**Product**
An enclosed eight-channel reagent filler: a floor-standing laboratory cabinet that doses reagent into microplates by itself.

**Who needs it**
- Test laboratories that fill plates by hand pipette and lose time and repeatability.
- Each order is for one laboratory, which runs and services its own machine. About 20 a year.

**Work**
- At least 650 samples a load, in 96-well plates to ANSI/SLAS.
- 20 to 100 µl a well, within 2 %, trimmed channel by channel.
- A full load filled in 10 minutes.
- Carry 5 kg of plates and labware, and 3 kg of tooling at the dosing point.
- Priming liquid is caught and cannot overflow.

**Must fit**
- Reagent bottle: 1 litre, GL45, 101 mm diameter, 225 mm high.
- Supply: 230 V single phase, 2.5 kW, by a lead with an IEC C19 connector.
- Over everything that sticks out: 2,150 mm wide, 1,400 mm deep, 2,250 mm high.
- At most 700 kg. Two people roll it into place, and it then stands firm on an uneven floor.

**Use**
- Whatever is loaded by hand sits 650 to 1,100 mm above the floor and within 600 mm of the front.
- Batch data is typed at the machine, also while it runs.
- The process can be watched from the front, sides and back. Its state shows at front and back, and alarms are heard.

**Safety and environment**
- Indoor laboratory; watery buffers and salt solutions.
- Nothing moves while anyone can reach in. Emergency stops at the operator's place.
- If all the liquid inside is spilled, none reaches the electrics.

**Service**
- One failed channel is exchanged in 30 minutes with hand tools, without disturbing the others.

The designer's answer:

**Filling 768 wells**

650 samples need 6.8 plates, so I take eight, in two rows of four: 768 wells. Eight needles at the standard 9 mm pitch fill one column at a time. That makes 96 columns, with 6.2 s for each.

Either a bridge travels over standing plates, or the plates travel under a standing bridge. A travelling bridge takes its beam, slide and servo along, about 13 kg more, and needs guiding at both ends. I move the plates front to back (Y) and the needles sideways (X) and down (Z). Y needs 148 + 99 = 247 mm for the wells; a travel of 300 also brings the carrier 36 mm further forward for loading. X needs 444 mm from the priming pan to the last plate, and gets 460.

X and Y have 16 mm ball screws of 10 mm lead on size 15 profile rails. At 300 mm/s the screw turns at 1,800 rpm. Moving 15 kg at 3 m/s² takes 45 N, and a 1.27 N m servo gives 0.9 × 1.27 × 2π / 0.010 = 718 N, so drive and end bearings work far below their limits. If the needles catch on something fixed, the peak is three times that. Two 60 x 80 mm aluminium posts then take 1.1 kN each along the beam, 175 mm up. The needles stand 285 mm in front of them, which adds 2,155 × 285 / 600 = 1.0 kN front to back. Together that is about 7 MPa at the foot.

Z has a 12 mm screw of 5 mm lead and a 0.64 N m servo, good for 724 N. Some 7 kg hanging on it needs 69 × 0.005 / 2π = 0.055 N m, against a brake of 1.3 N m. On a belt alongside, the servo would stand 135 mm lower, but its brake would sit behind the belt: if that broke, the head would sink, and a hand may be under it. So the servo stands in line, 185 mm above the slide, and its brake holds the screw through one clamped coupling for 6 N m, a hundred times that load. At each start, behind locked doors, the controller is to drive against the closed brake to see that it holds; that routine has yet to be programmed. Even with the end pad pressed flat, the needle tips stay 0.5 mm above the wells' floors.

**Metering 20 to 100 µl**

A peristaltic pump drifts as its tube wears, which is hard to square with 2 %. A syringe needs a valve for each channel, and a 1 ml syringe would refill ten times a load (96 × 0.1 ml). I choose a ceramic piston that turns as it strokes, so that a flat on it opens inlet and outlet in turn, without valves.

The piston is 5 mm, with 4 µm of play in its liner. A pin on a 15 mm radius drives it, and tilting the head sets the stroke: at 12° it is 2 × 15 × sin 12° = 6.2 mm, or 122 µl; 20 µl needs about 2°. One turn of the M5 tilt screw changes the dose by about 8 µl. The hinge touches the pin's circle, so the piston goes equally deep at every setting and leaves the same small dead space.

Allowing 20 N for seal and liquid, the shaft needs 20 × 3.1 mm = 0.06 N m. The stepper is rated at 0.7 N m, and half that at full speed; the rest is reserve against dried salt. Stepper, drive and head form one unit on a milled body, held to the rack by two screws. The tilt is set by hand, eight times over, with the pumps at rest.

**Liquid above, mains below**

On the rear wall, the 935 mm wide electrical plate would block the view from behind, so it goes in the base. Everything wet stands on a 15 mm aluminium deck under a stainless tray with a 20 mm rim. The tray holds 1.76 × 1.06 × 0.019 m, about 35 litres; bottle and priming pan hold 2.7. Cable glands stand 30 mm high, above the rim, and most fixings end in blind threads. Two of the deck's own screws pass through, under sealing washers. So do the screws of the bridge posts, where only silicone under the feet seals them. A level switch stops the pumps before the pan is full. Pump heads hang over a drip tray, with their motors behind the rack under a fan-cooled cover.

The base is welded from 50 x 50 x 3 steel tube. Suppose the middle foot of one side hangs free and one lower rail alone carries half of 700 kg over 1,640 mm: 3,430 × 1.64 / 8 = 700 N m, about 90 MPa, or 95 MPa where the screws of the door stays pierce the front rail. The steel yields at 235. The 40 mm aluminium profile would see 140 MPa there, with bolted joints. Above the deck, where it carries only skin and doors, that profile is right: it is sawn, drilled and screwed together without a jig.

**Doors that hold**

Six glazed doors close the chamber, two in front and four behind, each with a guard lock of 500 N on its top rail. An open door takes the torque off all eleven drives. Each leaf is 1.5 mm steel on a welded tube frame. Pulling an open front door with 150 N at 487 mm from its pivot puts 73 N m on a stay with a lever of 79 mm, so 920 N; hence the 3 mm stainless stay and the 40 mm deep cross tube. With only a magnet below, I estimate that a 200 N tug on a locked door springs its bottom corner by 12 mm. Fingers fit through, and the carrier comes within 90 mm of the front doors, so those two have a second guard lock below, on the sill rail. At the rear doors, where nothing moves within 450 mm, the magnet stays.

The keyboard folds out of the control panel. A welded steel box behind it closes the opening off from the machine, so typing during a run needs no interlock.

**Making, wiring and building twenty a year**

Twenty a year pays for no moulds or dies. Panels are laser-cut and folded, frames sawn, slide parts milled from plate, and small pump parts turned. Screws, rails, motors, ceramics, locks and electrics are bought. The Z servo's 9.5 mm cable bends in a chain of 100 mm radius, over ten diameters; the head's single sensor lead needs only 40. The reagent tubes hang in a free arch.

The base is welded and coated first. The electrical plate slides in from the side with its drives, and the small devices are clipped on there. The deck follows, then pumps already run on the bench, slides, upper frame, panels and doors. The side and rear base panels, which come off from outside, and the roof go on last.

**Check against the brief**

- Load: met, 768 wells.
- Dose range: met, to 122 µl a stroke. The 2 % is to be tested.
- Time: a full needle stroke for every column takes 2 × 97 / 150 = 1.3 s. With dosing and indexing that is about 2 s, or 3 to 4 minutes a load. Met on paper; ramps are to be tested.
- Payloads: met, 5 kg and 3 kg. The drives have force to spare, and 15 kg hanging 0.2 m in front of the X rails loads a block with only 150 × 0.2 / 0.072 / 2 = 210 N.
- Priming: met, with pan and level switch: it trips at 1.1 litres, and the pan holds 1.7.
- Bottle and supply: met. The 101 mm bottle stands in a 104 mm ring, with free height above. The supplies and servos deliver 1.84 kW, within the 2.5 kW input at any efficiency above 74 %, through a C20 inlet.
- Size: met with the doors shut, 1,937 x 1,240 x 2,003 mm over switch handle, stop button and screws. The open keyboard tray makes it 1,388 mm deep, which leaves 12 mm for the tolerances of a welded cabinet; a tray 30 mm longer would miss the limit by 18 mm whenever someone types.
- Mass: met by estimate, 600 kg. Six casters of 350 kg carry it, and six levelling feet take over in place. If only three casters touch, a middle one gets half, 300 kg, which would overload a caster of 250 kg by a fifth; 350 kg is half the 700 kg allowed. Any other make must swing no wider, as the feet clear the wheels by under 3 mm. The effort of rolling it is to be tested.
- Reach: met. Hand-loaded items sit between 721 and 951 mm high, and the farthest edge is 465 mm in.
- Typing, viewing and signals: met, with windows on all four sides, lamps front and rear, and a buzzer.
- Safety: met on paper, with eight locks and two emergency stops. A power cut alone would free the magnetic locks at once, while a slide that slows evenly and only just reaches its end buffer runs on for 2 × 460 / 300 = 3.1 s. So a 24 V buffer of 1 kJ, beside the stepper drivers, feeds PLC and locks: at its full 5 A it lasts 1,000 / (24 × 5) = 8 s. The springing door corner is to be tested, and so is how long the slides run on.
- Spill: capacity met; 2.7 litres stand only 1.5 mm deep, below the Y slide's servo and switches. The silicone joints, and splashes on the servos and pump sensors above the deck, are to be tested.
- Buffers and salts: pumps and needles meet them with zirconia, 316 stainless steel, PTFE and PEEK. The Y slide's rails and ball screw are plain steel under a stainless hood, and their resistance to salt splashes isn't shown. A corrosion test must settle that before release, or they must be changed for coated or stainless ones.
- Channel exchange: two knobs to open the motor cover, then two screws, two tubes and two plugs. The 30 minutes are to be tested.

One limit remains. The Z slide's lower end passes 6.6 mm above the plates, so deep-well plates don't fit.

**Before a hand goes in**

Besides the corrosion test, two others hold up the release, as they keep people from harm: how far the corner of a locked door springs, and how long the slides run on after a power cut. If fingers can get through to anything that moves, the door's tube frame must become stiffer; if the slides outlast the 8 s, the buffer must become larger.

design.py (build123d, millimetres) builds the pieces and their assembly, and ends with product, the parts list, where each made piece names the folder of its shop programs. Its other words: bodies: what moves as one, the first standing still; joins: how the copies of a body hold; joints: a tree, each at 0 in the pose drawn; stops: copies that meet at the end of a range; loops: pins that close a linkage; couples: gears, screws, belts and cables; followers: pushed along until they touch; springs: their two ends; cables: drawn only; order: each copy with the way it comes from, and how far; show: about six seconds of the product at work; slings: cloth or cord fast to two bodies; yearly: how many are made in a year; spec: the ratings, loads, sizes and flows of such a product; drives: what moves each axis; tools: tool points with their payload. Part 1 of 6:

FILE: design.py
"""Enclosed eight-channel reagent filler: cabinet, three ball-screw slides, eight ceramic piston pumps."""

import math
from contextlib import contextmanager
from typing import NamedTuple

from build123d import *


class Field(NamedTuple):
    """A rectangle on a wall, seen from outside: x from the wall's middle, z from the floor."""
    x0: float
    x1: float
    z0: float
    z1: float

    w = property(lambda f: f.x1 - f.x0)
    h = property(lambda f: f.z1 - f.z0)
    x = property(lambda f: (f.x0 + f.x1) / 2)
    z = property(lambda f: (f.z0 + f.z1) / 2)
    middle = property(lambda f: Pos(f.x, 0, f.z))

    def at(self, x, z, y=0):
        return x - self.x, y, z - self.z


class BallNut(NamedTuple):
    """A flanged nut to DIN 69051, with its screw."""
    screw: float
    lead: float
    body: float
    length: float
    flange: float
    flats: float
    circle: float
    thread: int


class Slide(NamedTuple):
    """A linear slide: x runs from the thrust block toward the tail, z up from the base's underside."""
    name: str
    travel: float
    nut: BallNut
    drawn: float  # how far the saddle stands from the motor end of its travel
    fixings: tuple
    overrun: float  # from either end of the travel to its buffer
    tail_buffer: float
    saddle_w: float

    gap = property(lambda s: BUFFER_L + s.overrun)
    inner = property(lambda s: s.gap + SADDLE_L + s.travel + s.overrun + s.tail_buffer)
    saddle = property(lambda s: s.gap + SADDLE_L / 2 + s.drawn)
    table = property(lambda s: grid(TABLE_SCREW_PITCH, s.saddle_w - EAR_W))
    leads = property(lambda s: s.gap + LEADS_X)
    rail = property(lambda s: s.inner - 2 * RAIL_END_GAP)
    rail_holes = property(lambda s: [s.inner / 2 + x for x in row(int(s.rail // RAIL_PITCH), RAIL_PITCH)])
    trip = property(lambda s: s.overrun / 2)  # how far past either end of the travel a limit switch trips

    @property
    def sensors(self):
        """Near limit, home and far limit switch: where each senses, and the way in which its body lies from there."""
        near, far = (self.gap + SADDLE_L / 2 + VANE_X + x for x in row(2, VANE[0]))
        return (near - self.trip, 1), (near + HOME_X, 1), (far + self.travel + self.trip, -1)

    sensor_screws = property(lambda s: [(x + way * SENSOR_SCREW, SENSOR_Y) for x, way in s.sensors])


def row(count, pitch):
    return [(k - (count - 1) / 2) * pitch for k in range(count)]


def grid(a, b):
    return [(x, y) for x in row(2, a) for y in row(2, b)]


# ---------------------------------------------------------------- Sizes

# Metric threads
PITCH = {3: 0.5, 4: 0.7, 5: 0.8, 6: 1, 8: 1.25, 10: 1.5, 16: 2}
TAP_DRILL = {3: 2.5, 4: 3.3, 5: 4.2, 6: 5, 8: 6.8, 10: 8.5, 16: 14}
CLEAR = {3: 3.4, 4: 4.5, 5: 5.5, 6: 6.6, 8: 9, 10: 11}
COUNTERBORE = {4: 7.8, 5: 9.5, 6: 11, 8: 14.5}
CLINCH_HOLE = {4: 5.4, 5: 6.4, 6: 8.7}
RIVET_NUT_HOLE, LEAD_IN, PRESS = 9, 0.5, 0.02  # PRESS: by how much a dowel's hole is reamed under size

# Cabinet
WIDTH, HEIGHT = 1900, 2000
DEPTH = 1200
BASE_Z, WAIST_Z, SILL_Z, HEAD_Z = 125, 720, 825, 1851
CORNER, CORNER_R = 110, 60
SHEET, PANEL_SHEET = 1.5, 2
PAN, LIP, LIP_HOLE = 25, 25, 15  # depth of a fixed panel, its return lips and their nuts
SEAM, DOOR_GAP = 1, 3
DOOR_DEPTH, PIVOT_X, PIVOT_Y, PIVOT_HOLE, WASHER = 18, 12, 9, 10, 1.5
DOOR_SWING, SHORT_SWING = 110, 90  # the short swing: the two doors at the rear mullion
DOOR_FLOAT, BASE_DOOR_FLOAT = 3, 4  # a door stands on its lower washer, and is free by so much under its upper pivot
FRONT_X, SIDE_X = WIDTH / 2 - CORNER, DEPTH / 2 - CORNER  # where the corner covers begin
FRAME_X, FRAME_Y = WIDTH / 2 - PAN, DEPTH / 2 - PAN
ROOF_Z = HEIGHT - SHEET
MULLION_X, MULLION_W, MULLION_WALL, MULLION_R = -255, 30, 2.5, 3
BASE_MULLION_X, BASE_MULLION_W = (-475, 390), 50

LOW, HIGH = (BASE_Z, WAIST_Z - SEAM), (WAIST_Z + SEAM, ROOF_Z)
EDGE = FRONT_X - SEAM
FAN_PANEL = Field(-EDGE, BASE_MULLION_X[0] - BASE_MULLION_W / 2 - SEAM, *LOW)
BASE_PANEL = Field(BASE_MULLION_X[1] + BASE_MULLION_W / 2 + SEAM, EDGE, *LOW)
BAY_PANEL = Field(-EDGE, MULLION_X - MULLION_W / 2 - SEAM, HIGH[0], HEAD_Z)
BAY_HEADER = BAY_PANEL._replace(z0=HEAD_Z, z1=ROOF_Z)
HEADER = Field(MULLION_X + MULLION_W / 2 + SEAM, EDGE, HEAD_Z, ROOF_Z)
SILL = HEADER._replace(z0=HIGH[0], z1=SILL_Z - WASHER)
REAR_HEADER = HEADER._replace(x0=MULLION_W / 2 + SEAM)
REAR_SILL = SILL._replace(x0=REAR_HEADER.x0)
REAR_PANEL = Field(SEAM / 2, EDGE, *LOW)
SIDE_PANEL = Field(SEAM - SIDE_X, SIDE_X - SEAM, *HIGH)
SIDE_BASE_PANEL = Field(SEAM - SIDE_X, SIDE_X - SEAM, *LOW)

# The left door of each pair; the right one is the same piece, turned over
CHAMBER_DOOR = Field(HEADER.x0 - SEAM + DOOR_GAP, HEADER.x - DOOR_GAP / 2, SILL_Z, HEAD_Z - DOOR_FLOAT)
REAR_DOOR = CHAMBER_DOOR._replace(x0=REAR_HEADER.x0 - SEAM + DOOR_GAP, x1=REAR_HEADER.x - DOOR_GAP / 2)
BASE_SPLIT_X = sum(BASE_MULLION_X) / 2
BASE_DOOR = Field(BASE_MULLION_X[0] + BASE_MULLION_W / 2 + DOOR_GAP, BASE_SPLIT_X - DOOR_GAP / 2, BASE_Z + WASHER, HIGH[0] - BASE_DOOR_FLOAT)
WINDOW_W, WINDOW_H, WINDOW_R = 336, 776, 30
REAR_WINDOW_W, SIDE_WINDOW_W, SIDE_WINDOW_X = 220, 300, 245
PANE, PANE_LAP, PANE_HOLE, TAPE = 5, 35, 16, 1
CLAMP_STRIP_W, STUD_OUT, STUD_Z = 28, 17, row(3, 340)  # the studs stand out from the window's edge
PULL_IN, PULL_W, PULL_H, PULL_MOUTH, PULL_CUT, PULL_SCREWS = 36.5, 24, 95, (18, 64), (21, 68), 82
PULL_CUP_X, PULL_CUP_DEPTH = (-20.5, 13.5), 17  # the fingers hook toward the window
STILE, STILE_WALL, STILE_R, STILE_END, HINGE_STILE_IN = (20, 15), 1.5, 3, 3, 36  # the upright tubes of a door's inner frame
DOOR_RAIL, WELD_VENT = (STILE[1], 40), 4  # its cross tubes, which carry stay and guard lock
DOOR_BACK = SHEET + STILE[1]
PIVOT_PLATE, DOOR_PLATE_T = (23, 15), 4
PIVOT_PLAY, PIVOT_BORE, PIVOT_L, PIVOT_BLOCK = 0.3, 6.2, 16, (25, 19)  # a pivot is a sleeve, which an M6 screw clamps on a tapped block
DOOR_STAY_EYE, DOOR_STAY_PIN = Vector(125, 18), Vector(170, 36)  # from the pivot: along the shut door, and inward
DOOR_STAY_W, DOOR_STAY_T, DOOR_STAY_EYE_D, DOOR_STAY_PLAY, KEYHOLE_AT, STAY_LUG = 28, 3, 16, 0.5, 28, (40, 19)
STAY_PIN_D, STAY_PIN_HEAD, STAY_PIN_FOOT, STAY_SHOULDER, STAY_HOLE = 12, 18, 14, 4, 6.3
SPACER_D, SPACER_BORE, SPACER_IN = 16, 8, 40  # under the screws of the panels that come off from outside
LOCK_IN, LOCK_W, LOCK_H, LOCK_CUT, LOCK_SCREWS, BARREL_Z = 42, 29, 110, (22, 80), 94, 26
CAM_L, CAM_W, CAM_T, CAM_SQUARE, CAM_Y = 32, 18, 4, 8, PAN + 0.5
CATCH_IN, MAGNET_IN, ACTUATOR_Z, ACTUATOR_STUDS = 75, 130, HEAD_Z - 20, row(2, 52)  # from where two doors meet
VENT, VENT_PITCH, VENT_COUNT = (100, 6), (120, 16), (2, 10)  # air outlets of the base and the pump case
ROOF_SCREW_IN, ROOF_SCREW_Y, BAY_TIE_X = 100, 14, row(2, 400)

# Fittings of the front
STRIP_W, STRIP_H, STRIP_Z, REAR_STRIP_W = 715, 22, 1925, 350
DIFFUSER_T, DIFFUSER_LAP = 3, 6
LAMP_BOARD, LAMP_SCREWS, LAMP_STANDOFF, LAMP_PITCH, LAMP_PLUG = (350, 58), (200, 49), 25, 356, (112, -14)
BOARD_T = 1.6
BUTTON_HOLE = 22.3  # IEC 60947-5-1
RAIL_BUTTON_X, RAIL_BUTTON_Z = row(2, 148), 768
FAN_X, FAN_Z, FAN_SCREWS, FAN_HOLE, GUARD = -744, (333, 508), 105, 116, 122  # 120 mm fans
CONTROL = Field(BAY_PANEL.x - 195, BAY_PANEL.x + 195, 948, 1618)
CONTROL_SCREW_IN, CONTROL_SCREW_Z, CONTROL_LAP = 15, (1142, 1356), 25
SCREEN_Z, BEZEL, DISPLAY, SCREEN_CUT, SCREEN_SCREWS = 1459, (255, 182), (203, 130), (222, 150), (238, 166)
BUTTON_X, BUTTON_Z = row(4, 83), 1302
TRAY_W, TRAY_H, TRAY_Z, TRAY_GAP = 327, 180, 1023, 2  # the opening
HINGE_X, HINGE_SCREWS, HINGE_OUT = row(2, 263), (24, 32), 4
HANDLE_Z, HANDLE_POSTS = 1183, 82
STAY_R, STAY_EAR, STAY_DROP = 168, 192, 20
TRAY_CATCH_T, TRAY_CATCH_STUDS = 8, [(x, -13) for x in row(2, 28)]
BAY_DEPTH, BAY_FOOT, BAY_TOP, BAY_WALLS = 215, 746, 1900, (-252, 182)  # the right wall leaves a hand's room beside the waste pan
TRAY_BOX, TRAY_BOX_DEPTH, TRAY_BOX_FLANGE = Field(-166, 166, 996, 1263), 225, 19  # its inside; it shuts the tray's opening off from the machine
TRAY_BOX_HOLE, TRAY_BOX_STUDS = 7, [(x, z) for x in row(3, 150) for z in (TRAY_BOX.z0 - 12, TRAY_BOX.z1 + 12)]
KEYBOARD_LEAD, GROMMET_HOLE = (-100, 190), 20  # where the keyboard's lead leaves the box's top

# Base frame, welded from tube
TUBE, TUBE_WALL, TUBE_R = 50, 3, 5
DECK_T, SKIN_T, PAD_T, PAD = 15, 1, 10, 36
DECK_PLAY, DECK_THREAD, SEAL_WASHER_T = 3, 10, 2
SKIN_X, SKIN_Y, RIM_H, LOCATING_PIN, LOCATING_PIN_H = 880, 530, 20, 12, 8
FRAME_TOP = WAIST_Z - DECK_T - PAD_T
DECK_Z = WAIST_Z + SKIN_T
TUBE_X, TUBE_Y, TUBE_Z = FRAME_X - TUBE / 2, FRAME_Y - TUBE / 2, (BASE_Z + TUBE / 2, FRAME_TOP - TUBE / 2)
CROSS_L, LEG_L = 2 * (FRAME_Y - TUBE), FRAME_TOP - BASE_Z - 2 * TUBE
PADS = [(x, y) for x in row(3, 780) for y in row(2, 2 * TUBE_Y)] + [(x, 250) for x in BASE_MULLION_X]
FLOOR_Z, FLOOR_SCREW_Y, FLOOR_GAP = BASE_Z + TUBE, (225, 450), 6
LUG_W, LUG_L, LUG_T = 30, 62, 6
COVER_HOLE, COVER_WASHER = 11, (18, 1.6)  # each screw of a fixed cover floats 2.5 either way in the welded frame
STRIKE_W, STRIKE_T = 40, 4
CASTER_X, CASTER_Y, CASTER_BOLTS = (-878, 14, 878), 545, (68, 48)
FOOT_X, FOOT_Y = 58, 90  # from the caster, outside its swing
MOUNT_PLATE = (-46, 88, -36, 115)  # its edges, from the caster

# Upper frame, from 40 x 40 profile with 8 mm slots
PROFILE, PROFILE_R, SLOT, SLOT_LIP, CORE_HOLE, END_THREAD, PANEL_HOLE = 40, 3, 8.2, 3, 6.8, 22, 7.5
SLOT_ROOM = ((11, 17), (11, 14), (5, 7.5))  # half widths, and distances from the profile's middle
VOID, VOID_AT = 5, 15.5
POST_X, POST_Y = FRAME_X - PROFILE / 2, FRAME_Y - PROFILE / 2
CORE_FACE = SLOT_ROOM[-1][1]  # the heads of the frame's screws bear on the core
RAIL_Z = (808, 1870, ROOF_Z - PROFILE / 2)
SIDE_RAIL_Z = tuple(z - PROFILE / 2 for z in RAIL_Z)  # lower, so that their screws pass the others in the posts
ROOF_BEAM_X = row(2, 840)

# Slides
SLIDE_W, SLIDE_FLOOR, SLIDE_FIXING_Y = 114, 10.5, row(2, 26)
AXIS_Z, BLOCK_TOP, TABLE_Z = 40, 70, 80
RAIL_Y, RAIL_W, RAIL_H, RAIL_SEAT, RAIL_PITCH, RAIL_END_GAP, RAIL_PLAY = row(2, 72), 15, 12.5, 9, 60, 3, 0.2  # size 15 profile rail
CARRIAGE_X, CARRIAGE_H, CARRIAGE_SCREWS = row(2, 60), 24, 26
SADDLE_L, SADDLE_W, SADDLE_Z, SADDLE_TOP, SADDLE_SEAT, EAR_W = 120, 112, RAIL_SEAT + CARRIAGE_H, 66, 58, 13
BOSS_L, BOSS_W, BOSS_Z, CHANNEL_W, CHANNEL_Z, CHANNEL_R = 50, 37, 20, 30, 55, 6.5
TABLE_SCREW_PITCH = 60
HOOD_W, HOOD_Z, HOOD_GROOVE, HOOD_GROOVE_Z, WIDE_SADDLE_W = 120, 50, 10, 46, 156  # the hood of Y drips clear of its base
NUT_FLANGE, NUT_PLAY = 10, 0.05
THRUST_L, TAIL_L, END_BOLT_Y, END_BOLT_SEAT = 22, 16, row(2, 96), 62
PAIR_D, PAIR_L, PAIR_OUT, PAIR_LIP, PAIR_NIP = 26, 16, 3, 21, 0.03  # two 7000 angular-contact bearings, clamped by the nip
SHIM_T, SHIM_BORE = 0.5, 19  # chosen for each pair from its measured width, so that the nip is there
TAIL_BEARING_D, TAIL_BEARING_L, TAIL_SEAT, TAIL_LIP, TAIL_PLAY = 22, 7, 9, 17, 0.02  # 608, floating
BUFFER_Y, BUFFER_Z, BUFFER_D, BUFFER_L, PAD_BUFFER_L = 34, 48, 15, 20, 3
OVERRUN, Z_OVERRUN = 10, 3
COVER_W, COVER_T, COVER_SCREW_Y = 82, 2, row(2, 24)
# The switches (range 4) lie in pockets, and sense a steel vane under the saddle across 2.4; saddle and ball nut pass them at 6.4.
# Each is set along a slot, by a screw that a driver reaches beside the ball screw.
SENSOR, SENSOR_H, SENSOR_NOSE, SENSOR_SCREW = (28, 12), 7.1, 6, 13  # nose and screw: from the sensing spot
SENSOR_Y, SENSOR_PLAY, SENSOR_SET, POCKET_Z, POCKET_R, NUT_WAY, NUT_WAY_Z = 12, 0.4, 6, 6.5, 3.2, 5.7, 4
VANE, VANE_T, VANE_X, VANE_SCREWS = (20, 36), 4, -30, [(x, -12.5) for x in row(2, 10)]
HOME_X, LEADS_X = 37, 102  # from the motor end of the travel
LEAD_HOLE, LEAD_GROOVE_Z = 11, 5.5
OIL_CUP, OIL_CUP_T, OIL_CUP_RIM, OIL_CUP_R = Field(-63, 63, -6, 78), 5, 2, 6.5  # under Z; it holds 22 ml
OIL_CUP_DEPTH, OIL_CUP_BOSS, OIL_CUP_SCREW_Y = 2.5, 14, row(2, 48)
SERVO, SERVO_PILOT, SERVO_SCREWS, SERVO_FLANGE = 60, 50, 49.5, 7  # 60 mm flange, 70 mm bolt circle
BRACKET_L, BRACKET_BORE, BRACKET_FLOOR, PILOT_DEPTH, KEY_WINDOW = 60, 36, 8, 4, (34, 20)
NUT_1610 = BallNut(16, 10, 28, 57, 48, 40, 38, 5)
NUT_1205 = BallNut(12, 5, 24, 40, 40, 30, 32, 4)

# Microplates to ANSI/SLAS 1-2004, on the carrier
PLATE, PLATE_H, WELL_PITCH = (85.48, 127.76), 14.35, 9
PLATE_X, PLATE_Y, PLATE_PLAY, CORNER_RELIEF = row(4, 96), row(2, 148), 0.7, 9
NEST_LEAD_IN, NEST_LEAD_ANGLE, FINGER_NOTCH = 3.5, 30, 30
CARRIER, CARRIER_T, CARRIER_R, NEST_T, NEST_PIN, NEST_PIN_X = (410, 300), 8, 8, 6, 6, row(2, 392)

# Where the axes stand
Z_AXIS_X, Z_TOP = -35, 1122  # the Z servo's bracket stands on this top
NEEDLE_X = 10
NEEDLE_Y, NEEDLE_TIP, DOSING_DROP = -200, 919, 97  # dropped so far, the tips are just inside the wells
Z_AXIS_Y, X_AXIS_Z = NEEDLE_Y + 80, 896
X_AXIS_Y = Z_AXIS_Y + 100
CARRIER_X = NEEDLE_X - PLATE_X[1]
CARRIER_Y = NEEDLE_Y - PLATE_Y[1] - row(12, WELL_PITCH)[-1]  # the last column of wells stands under the needles
Y_ORIGIN = 30
Y_SLIDE = Slide("Y", 300, NUT_1610, Y_ORIGIN - CARRIER_Y - BUFFER_L - OVERRUN - SADDLE_L / 2, (18, 240, 462), OVERRUN, BUFFER_L, WIDE_SADDLE_W)
X_SLIDE = Slide("X", 460, NUT_1610, 260, (18, 218, 418, 618), OVERRUN, BUFFER_L, SADDLE_W)
Z_SLIDE = Slide("Z", 100, NUT_1205, 0, (186, 242), Z_OVERRUN, PAD_BUFFER_L, SADDLE_W)  # with its buffer flat, the needles stay above the wells' floors
X_ORIGIN, Z_ORIGIN = Z_AXIS_X - X_SLIDE.saddle, Z_TOP - THRUST_L
BEAM_Y, BEAM_X, BEAM_T, BEAM_BOLT_Z = X_AXIS_Y + AXIS_Z, (-410, 350), 25, (-42, 14)
BRIDGE_POST, BRIDGE_POST_H, BRIDGE_POST_X, BRIDGE_FOOT_Y = (60, 80), 204, row(2, 600), row(2, 50)
BRIDGE_POST_Y = BEAM_Y + BEAM_T + BRIDGE_POST[1] / 2
GUTTER_L, GUTTER_Z, GUTTER_LIP, GUTTER_BACK, GUTTER_SCREWS = 530, 832, 7, 18, [(x, 844) for x in row(3, 240)]  # keeps the grease of X off the plates
CROSS_PLATE, CROSS_T, CHAIN_ARM_SCREW_X = 116, 20, row(2, 36)
HEAD_PLATE, HEAD_T, HEAD_R = Field(-146, 70, 945, 1105), 10, 6
BAR_L, BAR_H, BAR_Z, BAR_NOSE, BAR_GROOVE, BAR_SCREW_X = 110, 20, 970, 12, 2, row(2, 92)
NEEDLE_HUB_D, NEEDLE_HOLE, NEEDLE_BARB = 5, 5.1, 8
EYE_T, EYE_SCREWS = 11, 25.4  # the sensor that sees a plate looks down in front of the needles
COMB_H, COMB_Z, TUBE_D, TUBE_HOLE = 12, 1020, 3.2, 3.6
CHAIN_W, CHAIN_H, CHAIN_WALL, CHAIN_SCREWS = 48, 22, 4, row(2, 20)
Z_CHAIN_R = 40  # it carries one sensor lead
X_CHAIN_R = 100  # ten diameters of the Z servo's motor and brake cable
CHAIN_PITCH, CHAIN_HOOP, CHAIN_FOOT = 30, 23, 16  # the foot: from a chain's end to its screws
CHAIN_TAB = (24, 12, 4)  # beside the end bracket on the head: the sensor's lead is tied to it
Z_CHAIN_X, Z_CHAIN_TOP, Z_CHAIN_END = -122, 1248, 1072
CHAIN_ARM_T, CHAIN_ARM_W, CHAIN_ARM_RISER, X_CHAIN_Y = 4, 54, 47, 76
X_CHAIN_BOW, X_CHAIN_ENDS = 108, (-180, -145)  # the fixed end, then the moving one
CHAIN_TRAY_X, CHAIN_TRAY_Z, CHAIN_TRAY_W, CHAIN_TRAY_H, CHAIN_TRAY_SCREW_X = (-195, 140), 852, 62, 40, (-130, 100)
WASTE_X, WASTE_Y, WASTE_SLOT, LID_PLAY, LID_H = -242, -300, (76, 20), 1.5, 8  # the needles are primed into this pan; it lifts out beside the carrier
WASTE_RIM, WASTE_FOOT, WASTE_H, WASTE_TAPER = (132, 325), (97, 290), 65, 6  # GN 2/8-65 to EN 631
LEVEL_D, LEVEL_L, LEVEL_Z, LEVEL_FACE_Y, LEVEL_BRACKET_Y, LEVEL_BRACKET = 18, 60, 42, WASTE_Y + 152, WASTE_Y + 174, (40, 30, 58)  # its level switch trips at 1.1 l

# Pump: z along the shaft from the rack's face, x toward the hinge; cradle and head as at no tilt
STEPPER, STEPPER_SCREWS, STEPPER_PILOT, STEPPER_SHAFT, SHAFT_L = 57, 47.14, 38.1, 6.35, 21  # NEMA 23
PIN_R, PIN_Z, PIN_D, HINGE_D = 15, 33, 4, 5
PIN_X, PIN_PLAY = (-3, 17), 0.02  # the drive pin slides, greased, in the ball
TILT, TILT_MAX = 8, 12
BODY_X, BODY_W, BODY_T, BODY_HOLE, BODY_RECESS, BODY_SCREWS = (-54, 30), 76, 10, 22, 2, [(-46, y) for y in row(2, 62)]
CHEEK_X, CHEEK_SPAN, CHEEK_T, CHEEK_TOP = (3, 21), 60, 6, 40
LUG_X, LUG_Y, LUG_TOP, TILT_SCREW_X, TILT_SCREW_L = -37, 15, 24, -45.5, 80
SLEEVE_D, SLEEVE_BORE = 7.5, 5.3
CRADLE_Z, CRADLE_T, CRADLE_NOSE, CRADLE_TAIL, CRADLE_PLAY = 47, 8, 23, -48, 0.1
CRADLE_EAR, CRADLE_EAR_T, CRADLE_EAR_Z, HINGE_PLAY, FORK_W, FORK_X = 12, 5, 28, 0.05, 5.6, -41
HUB_D, HUB_Z, FLAG_D, FLAG_Z, FLAG_T, FLAG_NOTCH = 18, 6, 46, 19, 1.5, 4
CUP_D, CUP_BORE, CUP_FLOOR, CUP_TOP, SET_SCREW_Z, BALL_SEAT = 36, 24, 22.5, 42, 14.5, 12  # the seat takes a GE4C
COLLAR_D, COLLAR_Z, PISTON_D, PISTON_Z, BOND = 10, (28, 45), 5, (37.5, 86), 0.05
FLAT_AT, FLAT_L = 1, 12  # the piston's flat: both ports are shut for only 5 degrees each side of a dead point
SHANK_FLAT, COLLAR_SCREW_Z, END_PLAY = 2, 41.5, 1.2  # a set screw on the shank's flat times the piston to the drive pin
HEAD_Z0 = CRADLE_Z + CRADLE_T
HEAD_PILOT, HEAD_PILOT_L, HEAD_FLANGE, HEAD_FLANGE_T, HEAD_D, HEAD_TOP = 20, 3, 44, 4, 27, 93
HEAD_SCREW_R, TIMING = 17.5, 8
LINER_D, LINER_Z, PORT_Z, PORT_D = 10, (61, 89), 78, 1.6
PORT_THREAD, PORT_PITCH, PORT_DRILL, PORT_DEPTH = 6.35, 0.907, 5.5, 6  # 1/4-28 flat-bottom ports
PORT_FLOOR = 4.2  # flats on the liner: the fittings seal on them, and turn it into line
GLAND_THREAD, GLAND_PITCH, GLAND_DEPTH, SEAL_T = 14, 1, 6.5, 2
GLAND_D, GLAND_Z, GLAND_HEAD, GLAND_NECK, GLAND_NOSE, GLAND_BORE = 17, 47, 3.5, 12, 11.5, 5.6
SPRING_D, SPRING_WIRE, SPRING_COILS, SPRING_FREE = 10, 1, 9, 42
SENSOR_BOARD, SENSOR_BOARD_SCREWS, SENSOR_BOARD_Z, SENSOR_PLUG = (40, 30), 30, 1, (12, 24)

# Pump cabinet
CASE_X, CASE_TOP, CASE_R, KNOB_X, KNOB_Z = (420, 725), 1237, 12, 647, (930, 1123)
CASE_Y, CASE_FLANGE, CASE_KNOB_FLANGE, RACK_T, RACK_FLANGE = (-400, -20), 25, 100, 3, 34
PUMP_Y, PUMP_Z = [sum(CASE_Y) / 2 + y for y in row(4, 80)], (900, 1080)
CASE_SCREW_Y, CASE_SCREW_Z, CASE_SCREW_IN, COVER_RETURN = row(2, 280), row(2, 400), 22, 30
RACK_WINDOW, RACK_TONGUE = STEPPER + 2, (22, 53)  # a pump goes in with its stepper, plug and stop nut
HOOK_IN, HOOK_W, HOOK_DROP = 16, 6.5, 10  # the front cover hangs on two pins
CASE_FAN = (150, 10)  # on the back cover, from the rack's face and the case's middle
DRIP_TRAY, BOTTLE_Y, BOTTLE_RING_L, BOTTLE_RING_D = Field(290, 414, -520, -30), -458, 120, 104
BOTTLE_D, BOTTLE_H = 101, 225  # 1 l laboratory bottle to ISO 4796-1, GL45

# Electrical bay
BACKPLATE_SHIM = 3  # the gap over the backplate, which is packed with washers
BACKPLATE, BACKPLATE_Y, BACKPLATE_T, BACKPLATE_FLANGE = Field(-510, 425, FLOOR_Z + SHEET, FRAME_TOP - TUBE - BACKPLATE_SHIM), -250, 2.5, 40
DIN_Z, DIN_X, DIN_L, DIN_SCREW_X = 520, BASE_SPLIT_X, 840, row(3, 400)
DUCT, DUCT_L, DUCT_X, DUCT_Z, DUCT_SLOT, DUCT_PITCH = (50, 60), DIN_L, DIN_X, 410, 10, 20
DRIVE_Z = 275
DIN_DEVICES = {  # middle, width, height, depth; all stand behind the base doors
    "Earth terminals": (-398, 96, 60, 46), "Mains terminals": (-318, 60, 60, 46), "Residual-current breaker": (-268, 36, 82, 70),
    "24 V supply": (-114, 63, 125, 114), "Safety relay": (-64, 23, 100, 114), "Door relay": (-39, 23, 100, 114),
    "24 V terminals": (26, 100, 60, 46), "Lock relay": (85, 12, 90, 75), "PLC": (184, 180, 100, 80), "Motion module": (326, 100, 100, 80)}
CONTACTOR_X, CONTACTOR = (-224, -177), (45, 77, 86)
FILTER_X, FILTER = -415, (58, 100, 45)
SUPPLY_X, SUPPLY = -312, (115, 160, 50)
SERVO_DRIVE_X, SERVO_DRIVE = [-138 + x for x in row(3, 70)], (55, 160, 150)
STEPPER_DRIVER_X, STEPPER_DRIVER = [165 + x for x in row(8, 48)], (34, 118, 76)
RESERVE_X, RESERVE = 388, (60, 140, 85)  # the 24 V buffer
DECK_GLAND_D, DECK_GLANDS = 40, {"bay": (-765, -470), "pumps": (600, -360), "bridge": (-235, 160), "carrier": (130, 290), "pump sensors": (450, 70)}
EARTH_LUG_D, LUG_SHEET, BACKPLATE_EARTH_X = 12, 1, -480
EARTH_Z, EARTH_OFFSET, DOOR_EARTH_IN, DECK_EARTH = 625, 100, 60, (-840, -400)  # from a panel's middle; from a door's pivot
MAINS_X, ISOLATOR_Z, INLET_Z = 300, 600, 300  # on the left side of the base, near its front
ISOLATOR, ISOLATOR_SCREWS, ISOLATOR_HOLE = (50, 60, 70), 36, 12
INLET_BODY, INLET_SCREW_Z = (24, 32, 22), row(2, 42)  # IEC 60320 C20


# ---------------------------------------------------------------- Features

CUT = Mode.SUBTRACT
X, Y, Z = Vector(1, 0, 0), Vector(0, 1, 0), Vector(0, 0, 1)


def block(x0, x1, y0, y1, z0, z1, mode=Mode.ADD):
    with Locations((x0, y0, z0)):
        Box(x1 - x0, y1 - y0, z1 - z0, align=Align.MIN, mode=mode)


def bosses(points, normal, d, height, mode=Mode.ADD):
    with Locations(*[Plane(p, z_dir=normal) for p in points]):
        Cylinder(d / 2, height, align=(Align.CENTER, Align.CENTER, Align.MIN), mode=mode)


def holes(points, normal, d, depth):
    """Holes into the face that looks along normal. A tapped through hole is drawn at its major diameter."""
    bosses(points, -normal, d, depth, CUT)


def tapped(points, normal, d, depth):
    """Blind threads, drilled three pitches deeper."""
    holes(points, normal, d, depth)
    holes(points, normal, TAP_DRILL[d], depth + 3 * PITCH[d])


def seat(point, normal, d, depth):
    """A bored seat with its lead-in."""
    holes([point], normal, d, depth)
    with Locations(Plane(point, z_dir=-normal)):
        Cone(d / 2 + LEAD_IN, d / 2, LEAD_IN, align=(Align.CENTER, Align.CENTER, Align.MIN), mode=CUT)


def counterbored(points, normal, d, depth, sunk):
    holes(points, normal, CLEAR[d], depth)
    holes(points, normal, COUNTERBORE[d], sunk)


def rounded(w, h, r, at=((0, 0),), plane=Plane.XY):
    """Sketch: rectangles with round corners."""
    with BuildSketch(plane) as sketch:
        with Locations(*at):
            RectangleRounded(w, h, r)
    return sketch.sketch


def outline(points, plane=Plane.XY):
    """Sketch: a polygon."""
    with BuildSketch(plane) as sketch:
        with BuildLine():
            Polyline(*points, close=True)
        make_face()
    return sketch.sketch


def turned(points, axis=Axis.Z, mode=Mode.ADD):
    """Revolves a profile of (radius, length) about an axis."""
    revolve(outline(points, Plane(axis.position, Z if axis.direction == X else X, (Z if axis.direction == X else X).cross(axis.direction))), axis, mode=mode)


def strip(points, t, plane=Plane.XY, radii=None):
    """Sketch: the section of a bent sheet. The points run along one face, the metal lies to their left; inside radii of one thickness unless given."""
    corners = [Vector(p) for p in points]
    ways = [(b - a).normalized() for a, b in zip(corners, corners[1:])]
    lefts = [Z.cross(w) for w in (ways[0], *ways, ways[-1])]
    others = [p + (a + b) * (t / (1 + a.dot(b))) for p, a, b in zip(corners, lefts, lefts[1:])]
    turns = [a.cross(b).Z > 0 for a, b in zip(ways, ways[1:])]
    radii = radii or [t] * len(turns)
    with BuildSketch(plane) as sketch:
        with BuildLine():
            for side, outer in ((corners, True), (others, False)):
                if turns:
                    FilletPolyline(*side, radius=[r + t * (left == outer) for r, left in zip(radii, turns)])
                else:
                    Line(*side)
            Line(corners[0], others[0])
            Line(corners[-1], others[-1])
        make_face()
    return sketch.sketch


def pan(w, h, t, left, right=None, bottom=None, top=None, lip=0, top_r=None):
    """A sheet in the XZ plane with flanges of these depths toward +y (0: none), return lips on the upright ones, and relieved corners."""
    right, bottom, top = (left if d is None else d for d in (right, bottom, top))
    x0, x1, z0, z1, top_r = -w / 2, w / 2, -h / 2, h / 2, top_r or t
    relief = 2 * t + 1
    across = [(x0 + lip, left)] * bool(lip) + [(x0, left)] * bool(left) + [(x0, 0), (x1, 0)] + [(x1, right)] * bool(right) + [(x1 - lip, right)] * bool(lip)
    upright = [(top, z1)] * bool(top) + [(0, z1), (0, z0)] + [(bottom, z0)] * bool(bottom)
    za, zb = z0 + relief * bool(bottom), z1 - (relief + top_r - t) * bool(top)
    xa, xb = x0 + relief * bool(left), x1 - relief * bool(right)
    extrude(strip(across, t, Plane.XY.offset(za)), zb - za, dir=Z)
    extrude(strip(upright, t, Plane.YZ.offset(xa), [top_r] * bool(top) + [t] * bool(bottom)), xb - xa, dir=X)


def openings(w, h, r, points, depth=SHEET):
    """Round-cornered openings through a sheet that lies in the XZ plane."""
    extrude(rounded(w, h, r, [(p[0], p[-1]) for p in points], Plane.XZ), depth, dir=Y, mode=CUT)


def tube_section(w, h, wall, r, plane):
    with BuildSketch(plane) as sketch:
        RectangleRounded(w, h, r)
        RectangleRounded(w - 2 * wall, h - 2 * wall, r - wall, mode=CUT)
    return sketch.sketch


def profile_section(plane):
    half = [(SLOT / 2, PROFILE / 2), (SLOT / 2, PROFILE / 2 - SLOT_LIP), *SLOT_ROOM]
    with BuildSketch(plane) as sketch:
        RectangleRounded(PROFILE, PROFILE, PROFILE_R)
        with PolarLocations(0, 4):
            Polygon(*[(-a, b) for a, b in half], *half[::-1], align=None, mode=CUT)
        with GridLocations(2 * VOID_AT, 2 * VOID_AT, 2, 2):
            Rectangle(VOID, VOID, mode=CUT)
        Circle(CORE_HOLE / 2, mode=CUT)
    return sketch.sketch


def hexagon(across_flats, z0, z1):
    with BuildSketch(Plane.XY.offset(z0)) as sketch:
        RegularPolygon(across_flats / 2, 6, major_radius=False)
    extrude(sketch.sketch, z1 - z0)


# ---------------------------------------------------------------- Hole patterns that two pieces share

def lip_nuts(field, heights):
    return [field.at(x, z, PAN) for x in (field.x0 + LIP_HOLE, field.x1 - LIP_HOLE) for z in heights]


def pivots(door, split):
    """The two pivots of a pair of doors."""
    return door.x0 + PIVOT_X, 2 * split - door.x0 - PIVOT_X


def stay_pins(left, right):
    """Where the stays of a pair of doors with these pivots run on the frame."""
    return [left + DOOR_STAY_PIN.X, right - DOOR_STAY_PIN.X]


def window_studs(width):
    return [(x, z) for x in row(2, width + 2 * STUD_OUT) for z in STUD_Z]


def spacers(field):
    return [(x, z) for x in (field.x0 + SPACER_IN, field.x1 - SPACER_IN) for z in TUBE_Z]


def roof_nuts(field):
    return [field.at(x, field.z1, ROOF_SCREW_Y) for x in (field.x0 + ROOF_SCREW_IN, field.x1 - ROOF_SCREW_IN)]


def lamp_screws(count):
    return [(x + a, STRIP_Z - HEADER.z + b) for x in row(count, LAMP_PITCH) for a, b in grid(*LAMP_SCREWS)]


FRONT, REAR = Pos(0, -DEPTH / 2, 0), Rot(0, 0, 180) * Pos(0, -DEPTH / 2, 0)
RIGHT, LEFT = (Rot(0, 0, a) * Pos(0, -WIDTH / 2, 0) for a in (90, -90))
CHAMBER_PIVOTS, REAR_PIVOTS, BASE_PIVOTS = pivots(CHAMBER_DOOR, HEADER.x), pivots(REAR_DOOR, REAR_HEADER.x), pivots(BASE_DOOR, BASE_SPLIT_X)
CORNER_NUT_X, CORNER_NUT_Y = row(2, 2 * (FRONT_X + LIP_HOLE)), row(2, 2 * (SIDE_X + LIP_HOLE))
lip_x = lambda *fields: [x for f in fields for x in (f.x0 + LIP_HOLE, f.x1 - LIP_HOLE)]
both_sides = lambda xs: [s * x for x in xs for s in (-1, 1)]
FRONT_RAIL_HOLES = [*CORNER_NUT_X, MULLION_X, *lip_x(BAY_PANEL, HEADER)]
REAR_RAIL_HOLES = [*CORNER_NUT_X, 0, *both_sides(lip_x(REAR_HEADER))]
SIDE_RAIL_HOLES = [*CORNER_NUT_Y, *lip_x(SIDE_PANEL)]
FRONT_TUBE_HOLES = [*CORNER_NUT_X, *lip_x(FAN_PANEL, BASE_PANEL)]
REAR_TUBE_NUTS, SIDE_TUBE_NUTS = both_sides([x for x, _ in spacers(REAR_PANEL)[::2]]), [x for x, _ in spacers(SIDE_BASE_PANEL)[::2]]
FRONT_CATCH_X = [HEADER.x + x for x in row(2, 2 * CATCH_IN)]
REAR_CATCH_X = both_sides([REAR_HEADER.x + x for x in row(2, 2 * CATCH_IN)])
REAR_MAGNET_X = both_sides([REAR_HEADER.x + x for x in row(2, 2 * MAGNET_IN)])
FRONT_STAY_X, REAR_STAY_X, BASE_STAY_X = stay_pins(*CHAMBER_PIVOTS), both_sides(stay_pins(*REAR_PIVOTS)), stay_pins(*BASE_PIVOTS)
STAY_PIN_Y = PIVOT_Y + DOOR_STAY_PIN.Y
CONTROL_SCREWS = [(CONTROL.x + x, z) for x in row(3, CONTROL.w / 2 - CONTROL_SCREW_IN) for z in (CONTROL.z0 + CONTROL_SCREW_IN, CONTROL.z1 - CONTROL_SCREW_IN)] \
    + [(CONTROL.x + x, z) for x in row(2, CONTROL.w - 2 * CONTROL_SCREW_IN) for z in CONTROL_SCREW_Z]
HINGE_Z = TRAY_Z + TRAY_GAP / 2
HINGE_HOLES = [x + a for x in HINGE_X for a in row(2, HINGE_SCREWS[0])]
ROOF_SCREWS = [(wall * Pos(side * field.x, 0, 0) * Pos(x, y, 0)).position for wall, field, side in (
    (FRONT, BAY_HEADER, 1), (FRONT, HEADER, 1), (REAR, REAR_HEADER, 1), (REAR, REAR_HEADER, -1), (LEFT, SIDE_PANEL, 1), (RIGHT, SIDE_PANEL, 1)) for x, y, _ in roof_nuts(field)]
BACKPLATE_SCREW_Y = -FLOOR_SCREW_Y[0]  # it shares two of the floor's screws
CROSS_X = (-TUBE_X, *BASE_MULLION_X, TUBE_X)
DRIVE_SCREWS = {(x, size): [(x, DRIVE_Z + z) for z in row(2, size[1] + 12)] for xs, size in (
    ([FILTER_X], FILTER), ([SUPPLY_X], SUPPLY), (SERVO_DRIVE_X, SERVO_DRIVE), (STEPPER_DRIVER_X, STEPPER_DRIVER), ([RESERVE_X], RESERVE)) for x in xs}
BRIDGE_FEET = [(x, BRIDGE_POST_Y + y) for x in BRIDGE_POST_X for y in BRIDGE_FOOT_Y]
Y_FIXINGS = [(CARRIER_X + y, Y_ORIGIN - x) for x in Y_SLIDE.fixings for y in SLIDE_FIXING_Y]
CASE_MID_Y, CASE_MID_Z = sum(CASE_Y) / 2, (DECK_Z + CASE_TOP) / 2
CASE_FEET = [(x, CASE_MID_Y + y) for x in (CASE_X[0] + CASE_SCREW_IN, CASE_X[1] - LIP_HOLE) for y in CASE_SCREW_Y]
PIN_OFF = LOCATING_PIN / 2 + SEAM
LOCATING_PINS = [(WASTE_X + x, WASTE_Y + y) for x, y in grid(WASTE_FOOT[0] + 2 * (PIN_OFF + SEAM), WASTE_FOOT[1] / 2)] \
    + [(WASTE_X, WASTE_Y + y) for y in row(2, WASTE_FOOT[1] + 2 * (PIN_OFF + SEAM))] \
    + [(DRIP_TRAY.x0 - PIN_OFF, DRIP_TRAY.z + y) for y in row(2, 400)] + [(DRIP_TRAY.x, DRIP_TRAY.z1 + PIN_OFF)]
X_CHAIN_TOP = CHAIN_TRAY_Z + 2 * X_CHAIN_R + CHAIN_H
CHAIN_TRAY_SCREW_Z = CHAIN_TRAY_Z + CHAIN_TRAY_H - 10
Z_CHAIN_FIXED = Z_CHAIN_END + 20
CHAIN_ARM_Y = X_AXIS_Y - (TABLE_Z - AXIS_Z) - CROSS_T / 2  # the middle of the cross plate
Z_CHAIN_REAR = Z_AXIS_Y - (TABLE_Z - AXIS_Z) - HEAD_T + 2 * Z_CHAIN_R  # the back of the chain's fixed run
BAR_REACH = Z_AXIS_Y - (TABLE_Z - AXIS_Z) - HEAD_T - NEEDLE_Y  # from the head plate to the needles
NEEDLE_ROW = row(8, WELL_PITCH)


# ---------------------------------------------------------------- Base frame and deck

def make_base_rail(screws, nuts=(), stays=()):
    """The outer wall lies at -y. screws: through both walls, for fixed covers; nuts: rivet nuts for panels that come off from outside."""
    with BuildPart() as rail:
        extrude(tube_section(TUBE, TUBE, TUBE_WALL, TUBE_R, Plane.YZ), FRAME_X, both=True)
        holes([(x, -TUBE / 2, 0) for x in screws], -Y, COVER_HOLE, TUBE)
        if nuts:
            holes([(x, -TUBE / 2, 0) for x in nuts], -Y, RIVET_NUT_HOLE, TUBE_WALL)
        if stays:
            holes([(x, STAY_PIN_Y - PAN - TUBE / 2, TUBE / 2) for x in stays], Z, CLEAR[6], TUBE)
    return rail.part


def make_cross_rail(side):
    """Rivet nuts in its top carry floor and backplate; an end rail also takes the corner covers and the side panel."""
    with BuildPart() as rail:
        extrude(tube_section(TUBE, TUBE, TUBE_WALL, TUBE_R, Plane.XZ), CROSS_L / 2, both=True)
        holes([(0, y, TUBE / 2) for y in both_sides(FLOOR_SCREW_Y)], Z, RIVET_NUT_HOLE, TUBE_WALL)
        if side:
            holes([(-TUBE / 2, y, 0) for y in CORNER_NUT_Y], -X, COVER_HOLE, TUBE)
            holes([(-TUBE / 2, y, 0) for y in SIDE_TUBE_NUTS], -X, RIVET_NUT_HOLE, TUBE_WALL)
    return rail.part


def make_leg():
    with BuildPart() as leg:
        extrude(tube_section(TUBE, TUBE, TUBE_WALL, TUBE_R, Plane.XY), LEG_L)
    return leg.part


def make_base_mullion():
    with BuildPart() as mullion:
        extrude(tube_section(BASE_MULLION_W, PAN, MULLION_WALL, MULLION_R, Plane.XY), LOW[1] - LOW[0])
    return mullion.part


def make_lock_strike():
    with BuildPart() as strike:
        Box(STRIKE_W, LEG_L + TUBE, STRIKE_T, align=(Align.CENTER, Align.CENTER, Align.MIN))
    return strike.part


def make_caster_plate():
    x0, x1, y0, y1 = MOUNT_PLATE
    with BuildPart() as plate:
        extrude(rounded(x1 - x0, y1 - y0, 5, [((x0 + x1) / 2, (y0 + y1) / 2)]), PAD_T / 2, both=True)
        holes([(x, y, PAD_T / 2) for x, y in grid(*CASTER_BOLTS)], Z, 8, PAD_T)
        holes([(FOOT_X, FOOT_Y, PAD_T / 2)], Z, 16, PAD_T)
    return plate.part


def make_deck_pad():
    with BuildPart() as pad:
        extrude(rounded(PAD, PAD, 5), PAD_T)
        holes([(0, 0, PAD_T)], Z, 10, PAD_T)
    return pad.part


def make_pivot_lug():
    with BuildPart() as lug:
        extrude(rounded(LUG_W, LUG_L, 5, [(0, LUG_L / 2 + SEAM - PIVOT_Y)]), LUG_T)
        holes([(0, 0, LUG_T)], Z, 6, LUG_T)
    return lug.part


def make_floor():
    """The rear half; turned over, it is the front half."""
    depth = CROSS_L / 2 - FLOOR_GAP - SEAM
    with BuildPart() as floor:
        extrude(rounded(2 * FRAME_X - 2 * FLOOR_GAP, depth, 5, [(0, SEAM + depth / 2)]), SHEET)
        holes([(x, y, SHEET) for x in CROSS_X for y in FLOOR_SCREW_Y], Z, 8, SHEET)
    return floor.part


def make_deck():
    top = lambda points: [(x, y, DECK_T) for x, y in points]
    with BuildPart() as deck:
        Box(2 * (FRAME_X - DECK_PLAY), 2 * (FRAME_Y - DECK_PLAY), DECK_T, align=(Align.CENTER, Align.CENTER, Align.MIN))
        holes(top(PADS), Z, CLEAR[10] + 2, DECK_T)
        holes(top(grid(2 * POST_X, 2 * POST_Y) + BRIDGE_FEET), Z, CLEAR[8], DECK_T)
        holes(top(DECK_GLANDS.values()), Z, DECK_GLAND_D + 0.5, DECK_T)
        tapped(top(Y_FIXINGS + CASE_FEET + LOCATING_PINS), Z, 5, DECK_THREAD)
        holes(top([DECK_EARTH]), Z, 6, DECK_T)
    return deck.part


def make_deck_skin():
    """A channel, which its two welded ends make a tray."""
    # The feet that are screwed through it are bedded in silicone, which no join names
    top = lambda points: [(x, y, SKIN_T) for x, y in points if abs(y) < SKIN_Y]
    with BuildPart() as skin:
        extrude(strip([(-SKIN_Y, RIM_H), (-SKIN_Y, 0), (SKIN_Y, 0), (SKIN_Y, RIM_H)], SKIN_T, Plane.YZ), SKIN_X - SKIN_T, both=True)
        holes(top(PADS), Z, CLEAR[10] + 2, SKIN_T)
        holes(top(BRIDGE_FEET), Z, CLEAR[8], SKIN_T)
        holes(top(DECK_GLANDS.values()), Z, DECK_GLAND_D + 0.5, SKIN_T)
        holes(top(Y_FIXINGS + CASE_FEET + LOCATING_PINS), Z, CLEAR[6], SKIN_T)
    return skin.part


def make_tray_end(width):
    with BuildPart() as end:
        extrude(rounded(width, RIM_H, 2 * SKIN_T, [(0, RIM_H / 2)]), SKIN_T / 2, both=True)
    return end.part


def make_level_bracket():
    w, foot, h = LEVEL_BRACKET
    with BuildPart() as bracket:
        extrude(strip([(0, h), (0, 0), (foot, 0)], PANEL_SHEET, Plane.YZ), w / 2, both=True)
        holes([(0, 0, LEVEL_Z)], -Y, LEVEL_D + 0.5, PANEL_SHEET)
    return bracket.part


def make_waste_lid():
    """Hangs over the pan's rim; y downward, z toward the back."""
    w, length = (size + 2 * (LID_PLAY + SKIN_T) for size in WASTE_RIM)
    with BuildPart() as lid:
        pan(w, length, SKIN_T, LID_H)
        openings(*WASTE_SLOT, 5, [(0, NEEDLE_Y - WASTE_Y)], SKIN_T)
    return lid.part


def make_backplate():
    plate = BACKPLATE
    with BuildPart() as backplate:
        pan(plate.w, plate.h, BACKPLATE_T, 0, 0, BACKPLATE_FLANGE, BACKPLATE_FLANGE)
        holes([plate.at(x, plate.z1, BACKPLATE_SCREW_Y - BACKPLATE_Y) for x in BASE_MULLION_X], Z, 8, plate.h)
        holes([plate.at(x, z) for screws in DRIVE_SCREWS.values() for x, z in screws], -Y, 4, BACKPLATE_T)
        holes([plate.at(DIN_X + x, DIN_Z) for x in DIN_SCREW_X], -Y, 4, BACKPLATE_T)
        holes([plate.at(BACKPLATE_EARTH_X, DRIVE_Z)], -Y, 6, BACKPLATE_T)  # earth
    return backplate.part


# ---------------------------------------------------------------- Upper frame


def make_post(hand=1):
    """The screws of the long rails come from +x, those of the side rails from +y, or from -y in the mirrored post."""
    sunk = PROFILE / 2 - CORE_FACE
    with BuildPart() as post:
        extrude(profile_section(Plane.XY), ROOF_Z - WAIST_Z)
        holes([(0, 0, 0)], -Z, 8, END_THREAD)
        counterbored([(PROFILE / 2, 0, z - WAIST_Z) for z in RAIL_Z], X, 8, PROFILE, sunk)
        counterbored([(0, hand * PROFILE / 2, z - WAIST_Z) for z in SIDE_RAIL_Z], Y * hand, 8, PROFILE, sunk)
    return post.part


def make_rail(reach, screws, fittings=(), beams=()):
    """A rail between two posts, tapped at both ends; -y looks outward. fittings: what the doors shut on, and the pins of their stays."""
    half = reach - PROFILE / 2
    with BuildPart() as rail:
        extrude(profile_section(Plane.YZ), half, both=True)
        for end in (X, -X):
            holes([end * half], end, 8, END_THREAD)
        holes([(x, PROFILE / 2, 0) for x in screws], Y, PANEL_HOLE, PROFILE)
        if fittings:
            holes([(x, 0, PROFILE / 2) for x in fittings], Z, PANEL_HOLE, PROFILE)
        if beams:
            counterbored([(x, -PROFILE / 2, 0) for x in beams], -Y, 8, PROFILE, PROFILE / 2 - CORE_FACE)
    return rail.part


def make_mullion():
    with BuildPart() as mullion:
        extrude(tube_section(MULLION_W, PAN, MULLION_WALL, MULLION_R, Plane.XY), HIGH[1] - HIGH[0])
        holes([(0, PAN / 2, z - HIGH[0]) for z in RAIL_Z], Y, RIVET_NUT_HOLE, MULLION_WALL)
    return mullion.part

# ---------------------------------------------------------------- Skin

def make_corner_cover(span, first, second):
    """About the cabinet's corner, with legs along +x and +y; first and second are the heights of their nuts."""
    section = [(PAN, CORNER - LIP), (PAN, CORNER), (0, CORNER), (0, 0), (CORNER, 0), (CORNER, PAN), (CORNER - LIP, PAN)]
    with BuildPart() as cover:
        extrude(strip(section, SHEET, radii=[SHEET, SHEET, CORNER_R - SHEET, SHEET, SHEET]), span[1] - span[0], dir=Z)
        holes([(CORNER - LIP_HOLE, PAN, z - span[0]) for z in first], Y, CLINCH_HOLE[6], SHEET)
        holes([(PAN, CORNER - LIP_HOLE, z - span[0]) for z in second], X, CLINCH_HOLE[6], SHEET)
    return cover.part


def fixed_panel(field, heights):
    """A pan whose lips carry clinch nuts at the heights of the frame's rails."""
    pan(field.w, field.h, SHEET, PAN, lip=LIP)
    holes(lip_nuts(field, heights), Y, CLINCH_HOLE[6], SHEET)


def service_panel(field):
    """A pan that is screwed on from outside, through its welded spacers."""
    pan(field.w, field.h, SHEET, PAN)
    holes([field.at(x, z) for x, z in spacers(field)], -Y, SPACER_BORE, SHEET)


def vents():
    with BuildSketch(Plane.XZ) as slots:
        with GridLocations(*VENT_PITCH, *VENT_COUNT):
            SlotOverall(*VENT)
    extrude(slots.sketch, -SHEET, mode=CUT)


def make_panel_spacer():
    with BuildPart() as spacer:
        bosses([(0, 0, 0)], Z, SPACER_D, PAN - SHEET)
        holes([(0, 0, 0)], -Z, SPACER_BORE, PAN - SHEET)
    return spacer.part


def make_base_panel():
    with BuildPart() as panel:
        fixed_panel(BASE_PANEL, TUBE_Z)
    return panel.part


def make_rear_base_panel():
    with BuildPart() as panel:
        service_panel(REAR_PANEL)
    return panel.part


def make_fan_panel():
    with BuildPart() as panel:
        fixed_panel(FAN_PANEL, TUBE_Z)
        holes([FAN_PANEL.at(FAN_X, z) for z in FAN_Z], -Y, FAN_HOLE, SHEET)
        holes([FAN_PANEL.at(FAN_X + a, z + b) for z in FAN_Z for a, b in grid(FAN_SCREWS, FAN_SCREWS)], -Y, CLEAR[4], SHEET)
    return panel.part


def make_side_base_panel():
    with BuildPart() as panel:
        service_panel(SIDE_BASE_PANEL)
        vents()
    return panel.part


def make_supply_panel():
    at = lambda x, z: SIDE_BASE_PANEL.at(MAINS_X + x, z)
    with BuildPart() as panel:
        service_panel(SIDE_BASE_PANEL)
        holes([at(0, ISOLATOR_Z)], -Y, ISOLATOR_HOLE, SHEET)
        holes([at(x, ISOLATOR_Z + z) for x, z in grid(ISOLATOR_SCREWS, ISOLATOR_SCREWS)], -Y, CLEAR[4], SHEET)
        openings(INLET_BODY[0] + 0.6, INLET_BODY[1] + 0.6, 2, [at(0, INLET_Z)])
        holes([at(0, INLET_Z + z) for z in INLET_SCREW_Z], -Y, CLEAR[3], SHEET)
    return panel.part


def make_side_panel():
    with BuildPart() as panel:
        fixed_panel(SIDE_PANEL, SIDE_RAIL_Z[::2])
        openings(SIDE_WINDOW_W, WINDOW_H, WINDOW_R, [SIDE_PANEL.at(x, CHAMBER_DOOR.z) for x in row(2, 2 * SIDE_WINDOW_X)])
        holes(roof_nuts(SIDE_PANEL), Z, CLINCH_HOLE[5], SHEET)
    return panel.part


def make_bay_panel():
    bay = BAY_PANEL
    with BuildPart() as panel:
        fixed_panel(bay, RAIL_Z[:1])
        openings(CONTROL.w - 2 * CONTROL_LAP, CONTROL.h - 2 * CONTROL_LAP, 5, [bay.at(CONTROL.x, CONTROL.z)])
        holes([bay.at(x, z) for x, z in CONTROL_SCREWS], -Y, CLINCH_HOLE[4], SHEET)
        holes([(x, ROOF_SCREW_Y, bay.h / 2) for x in BAY_TIE_X], Z, CLEAR[6], SHEET)
        holes([bay.at(BASE_PIVOTS[0], bay.z0, PIVOT_Y)], -Z, CLEAR[6], SHEET)
    return panel.part


def make_bay_header():
    with BuildPart() as header:
        fixed_panel(BAY_HEADER, RAIL_Z[1:])
        holes([BAY_HEADER.at(BAY_HEADER.x, STRIP_Z)], -Y, BUTTON_HOLE, SHEET)
        holes([(x, ROOF_SCREW_Y, -BAY_HEADER.h / 2) for x in BAY_TIE_X], -Z, CLINCH_HOLE[5], SHEET)
        holes(roof_nuts(BAY_HEADER), Z, CLINCH_HOLE[5], SHEET)
    return header.part


def make_header(field, slot, door_pivots):
    with BuildPart() as header:
        fixed_panel(field, RAIL_Z[1:])
        openings(slot, STRIP_H, 5, [field.at(field.x, STRIP_Z)])
        holes([field.at(x, field.z0, PIVOT_Y) for x in door_pivots], -Z, CLEAR[6], SHEET)
        holes(roof_nuts(field), Z, CLINCH_HOLE[5], SHEET)
    return header.part


def make_button_rail():
    with BuildPart() as sill:
        fixed_panel(SILL, RAIL_Z[:1])
        holes([SILL.at(SILL.x + x, RAIL_BUTTON_Z) for x in RAIL_BUTTON_X], -Y, BUTTON_HOLE, SHEET)
        holes([SILL.at(x, SILL.z1, PIVOT_Y) for x in CHAMBER_PIVOTS], Z, CLEAR[6], SHEET)
        holes([SILL.at(BASE_PIVOTS[1], SILL.z0, PIVOT_Y)], -Z, CLEAR[6], SHEET)
    return sill.part


def make_rear_sill():
    with BuildPart() as sill:
        fixed_panel(REAR_SILL, RAIL_Z[:1])
        holes([REAR_SILL.at(x, REAR_SILL.z1, PIVOT_Y) for x in REAR_PIVOTS], Z, CLEAR[6], SHEET)
    return sill.part


def make_roof():
    with BuildPart() as roof:
        extrude(rounded(WIDTH - 2 * SEAM, DEPTH - 2 * SEAM, CORNER_R - SEAM), SHEET)
        holes([(p.X, p.Y, SHEET) for p in ROOF_SCREWS], Z, 8, SHEET)
    return roof.part


def make_door(door, window, fitting_in, cut, screws):
    """Pivots at its -x edge; the pull or lock sits by the other."""
    x = door.w / 2 - fitting_in
    with BuildPart() as leaf:
        pan(door.w, door.h, SHEET, DOOR_DEPTH)
        if window:
            openings(window, WINDOW_H, WINDOW_R, [(0, 0)])
        openings(*cut, 2, [(x, 0)])
        holes([(x, 0, z) for z in row(2, screws)], -Y, CLEAR[3], SHEET)
        holes([(PIVOT_X - door.w / 2, PIVOT_Y, door.h / 2)], Z, PIVOT_HOLE, door.h)
    return leaf.part


def stile_length(door):
    return door.h - 2 * STILE_END


def stiles(door):
    return HINGE_STILE_IN - door.w / 2, door.w / 2 - SHEET - STILE[0] / 2


def door_rail_length(door):
    return stiles(door)[1] - stiles(door)[0] - STILE[0]


def make_door_stile(door):
    with BuildPart() as stile:
        extrude(tube_section(*STILE, STILE_WALL, STILE_R, Plane.XY), stile_length(door) / 2, both=True)
    return stile.part


def make_door_rail(door):
    with BuildPart() as rail:
        extrude(tube_section(*DOOR_RAIL, STILE_WALL, STILE_R, Plane.YZ), door_rail_length(door) / 2, both=True)
        holes([(0, 0, -DOOR_RAIL[1] / 2)], -Z, WELD_VENT, STILE_WALL)
    return rail.part


def make_pivot_block():
    """About the pivot. Welded behind a fixed panel's flange and to its face."""
    w, d = PIVOT_BLOCK
    with BuildPart() as anchor:
        extrude(rounded(w, d, 2, [(0, 2 * SHEET + d / 2 - PIVOT_Y)]), LUG_T / 2, both=True)
        holes([(0, 0, LUG_T / 2)], Z, 6, LUG_T)
    return anchor.part


def make_pivot_sleeve():
    with BuildPart() as sleeve:
        bosses([(0, 0, 0)], Z, PIVOT_HOLE - PIVOT_PLAY, PIVOT_L)
        holes([(0, 0, 0)], -Z, PIVOT_BORE, PIVOT_L)
    return sleeve.part


def make_pivot_plate():
    """About the pivot. Welded into a door's corner, it closes that and turns, greased, on the pivot's sleeve."""
    w, d = PIVOT_PLATE
    with BuildPart() as plate:
        extrude(rounded(w, d, 1, [(2 * SHEET + w / 2 - PIVOT_X, 2 * SHEET + d / 2 - PIVOT_Y)]), DOOR_PLATE_T / 2, both=True)
        holes([(0, 0, DOOR_PLATE_T / 2)], Z, PIVOT_HOLE, DOOR_PLATE_T)
    return plate.part


def make_stay_lug():
    """About the stay's eye. Welded to the back of a door's cross tube."""
    w, d = STAY_LUG
    with BuildPart() as lug:
        extrude(rounded(w, d, 2, [(0, DOOR_BACK + d / 2 - PIVOT_Y - DOOR_STAY_EYE.Y)]), LUG_T / 2, both=True)
        holes([(0, 0, LUG_T / 2)], Z, 5, LUG_T)
    return lug.part


def stay_span(swing):
    """From the stay's eye on the door to its pin on the frame."""
    return DOOR_STAY_PIN - DOOR_STAY_EYE.rotate(Axis.Z, -swing)
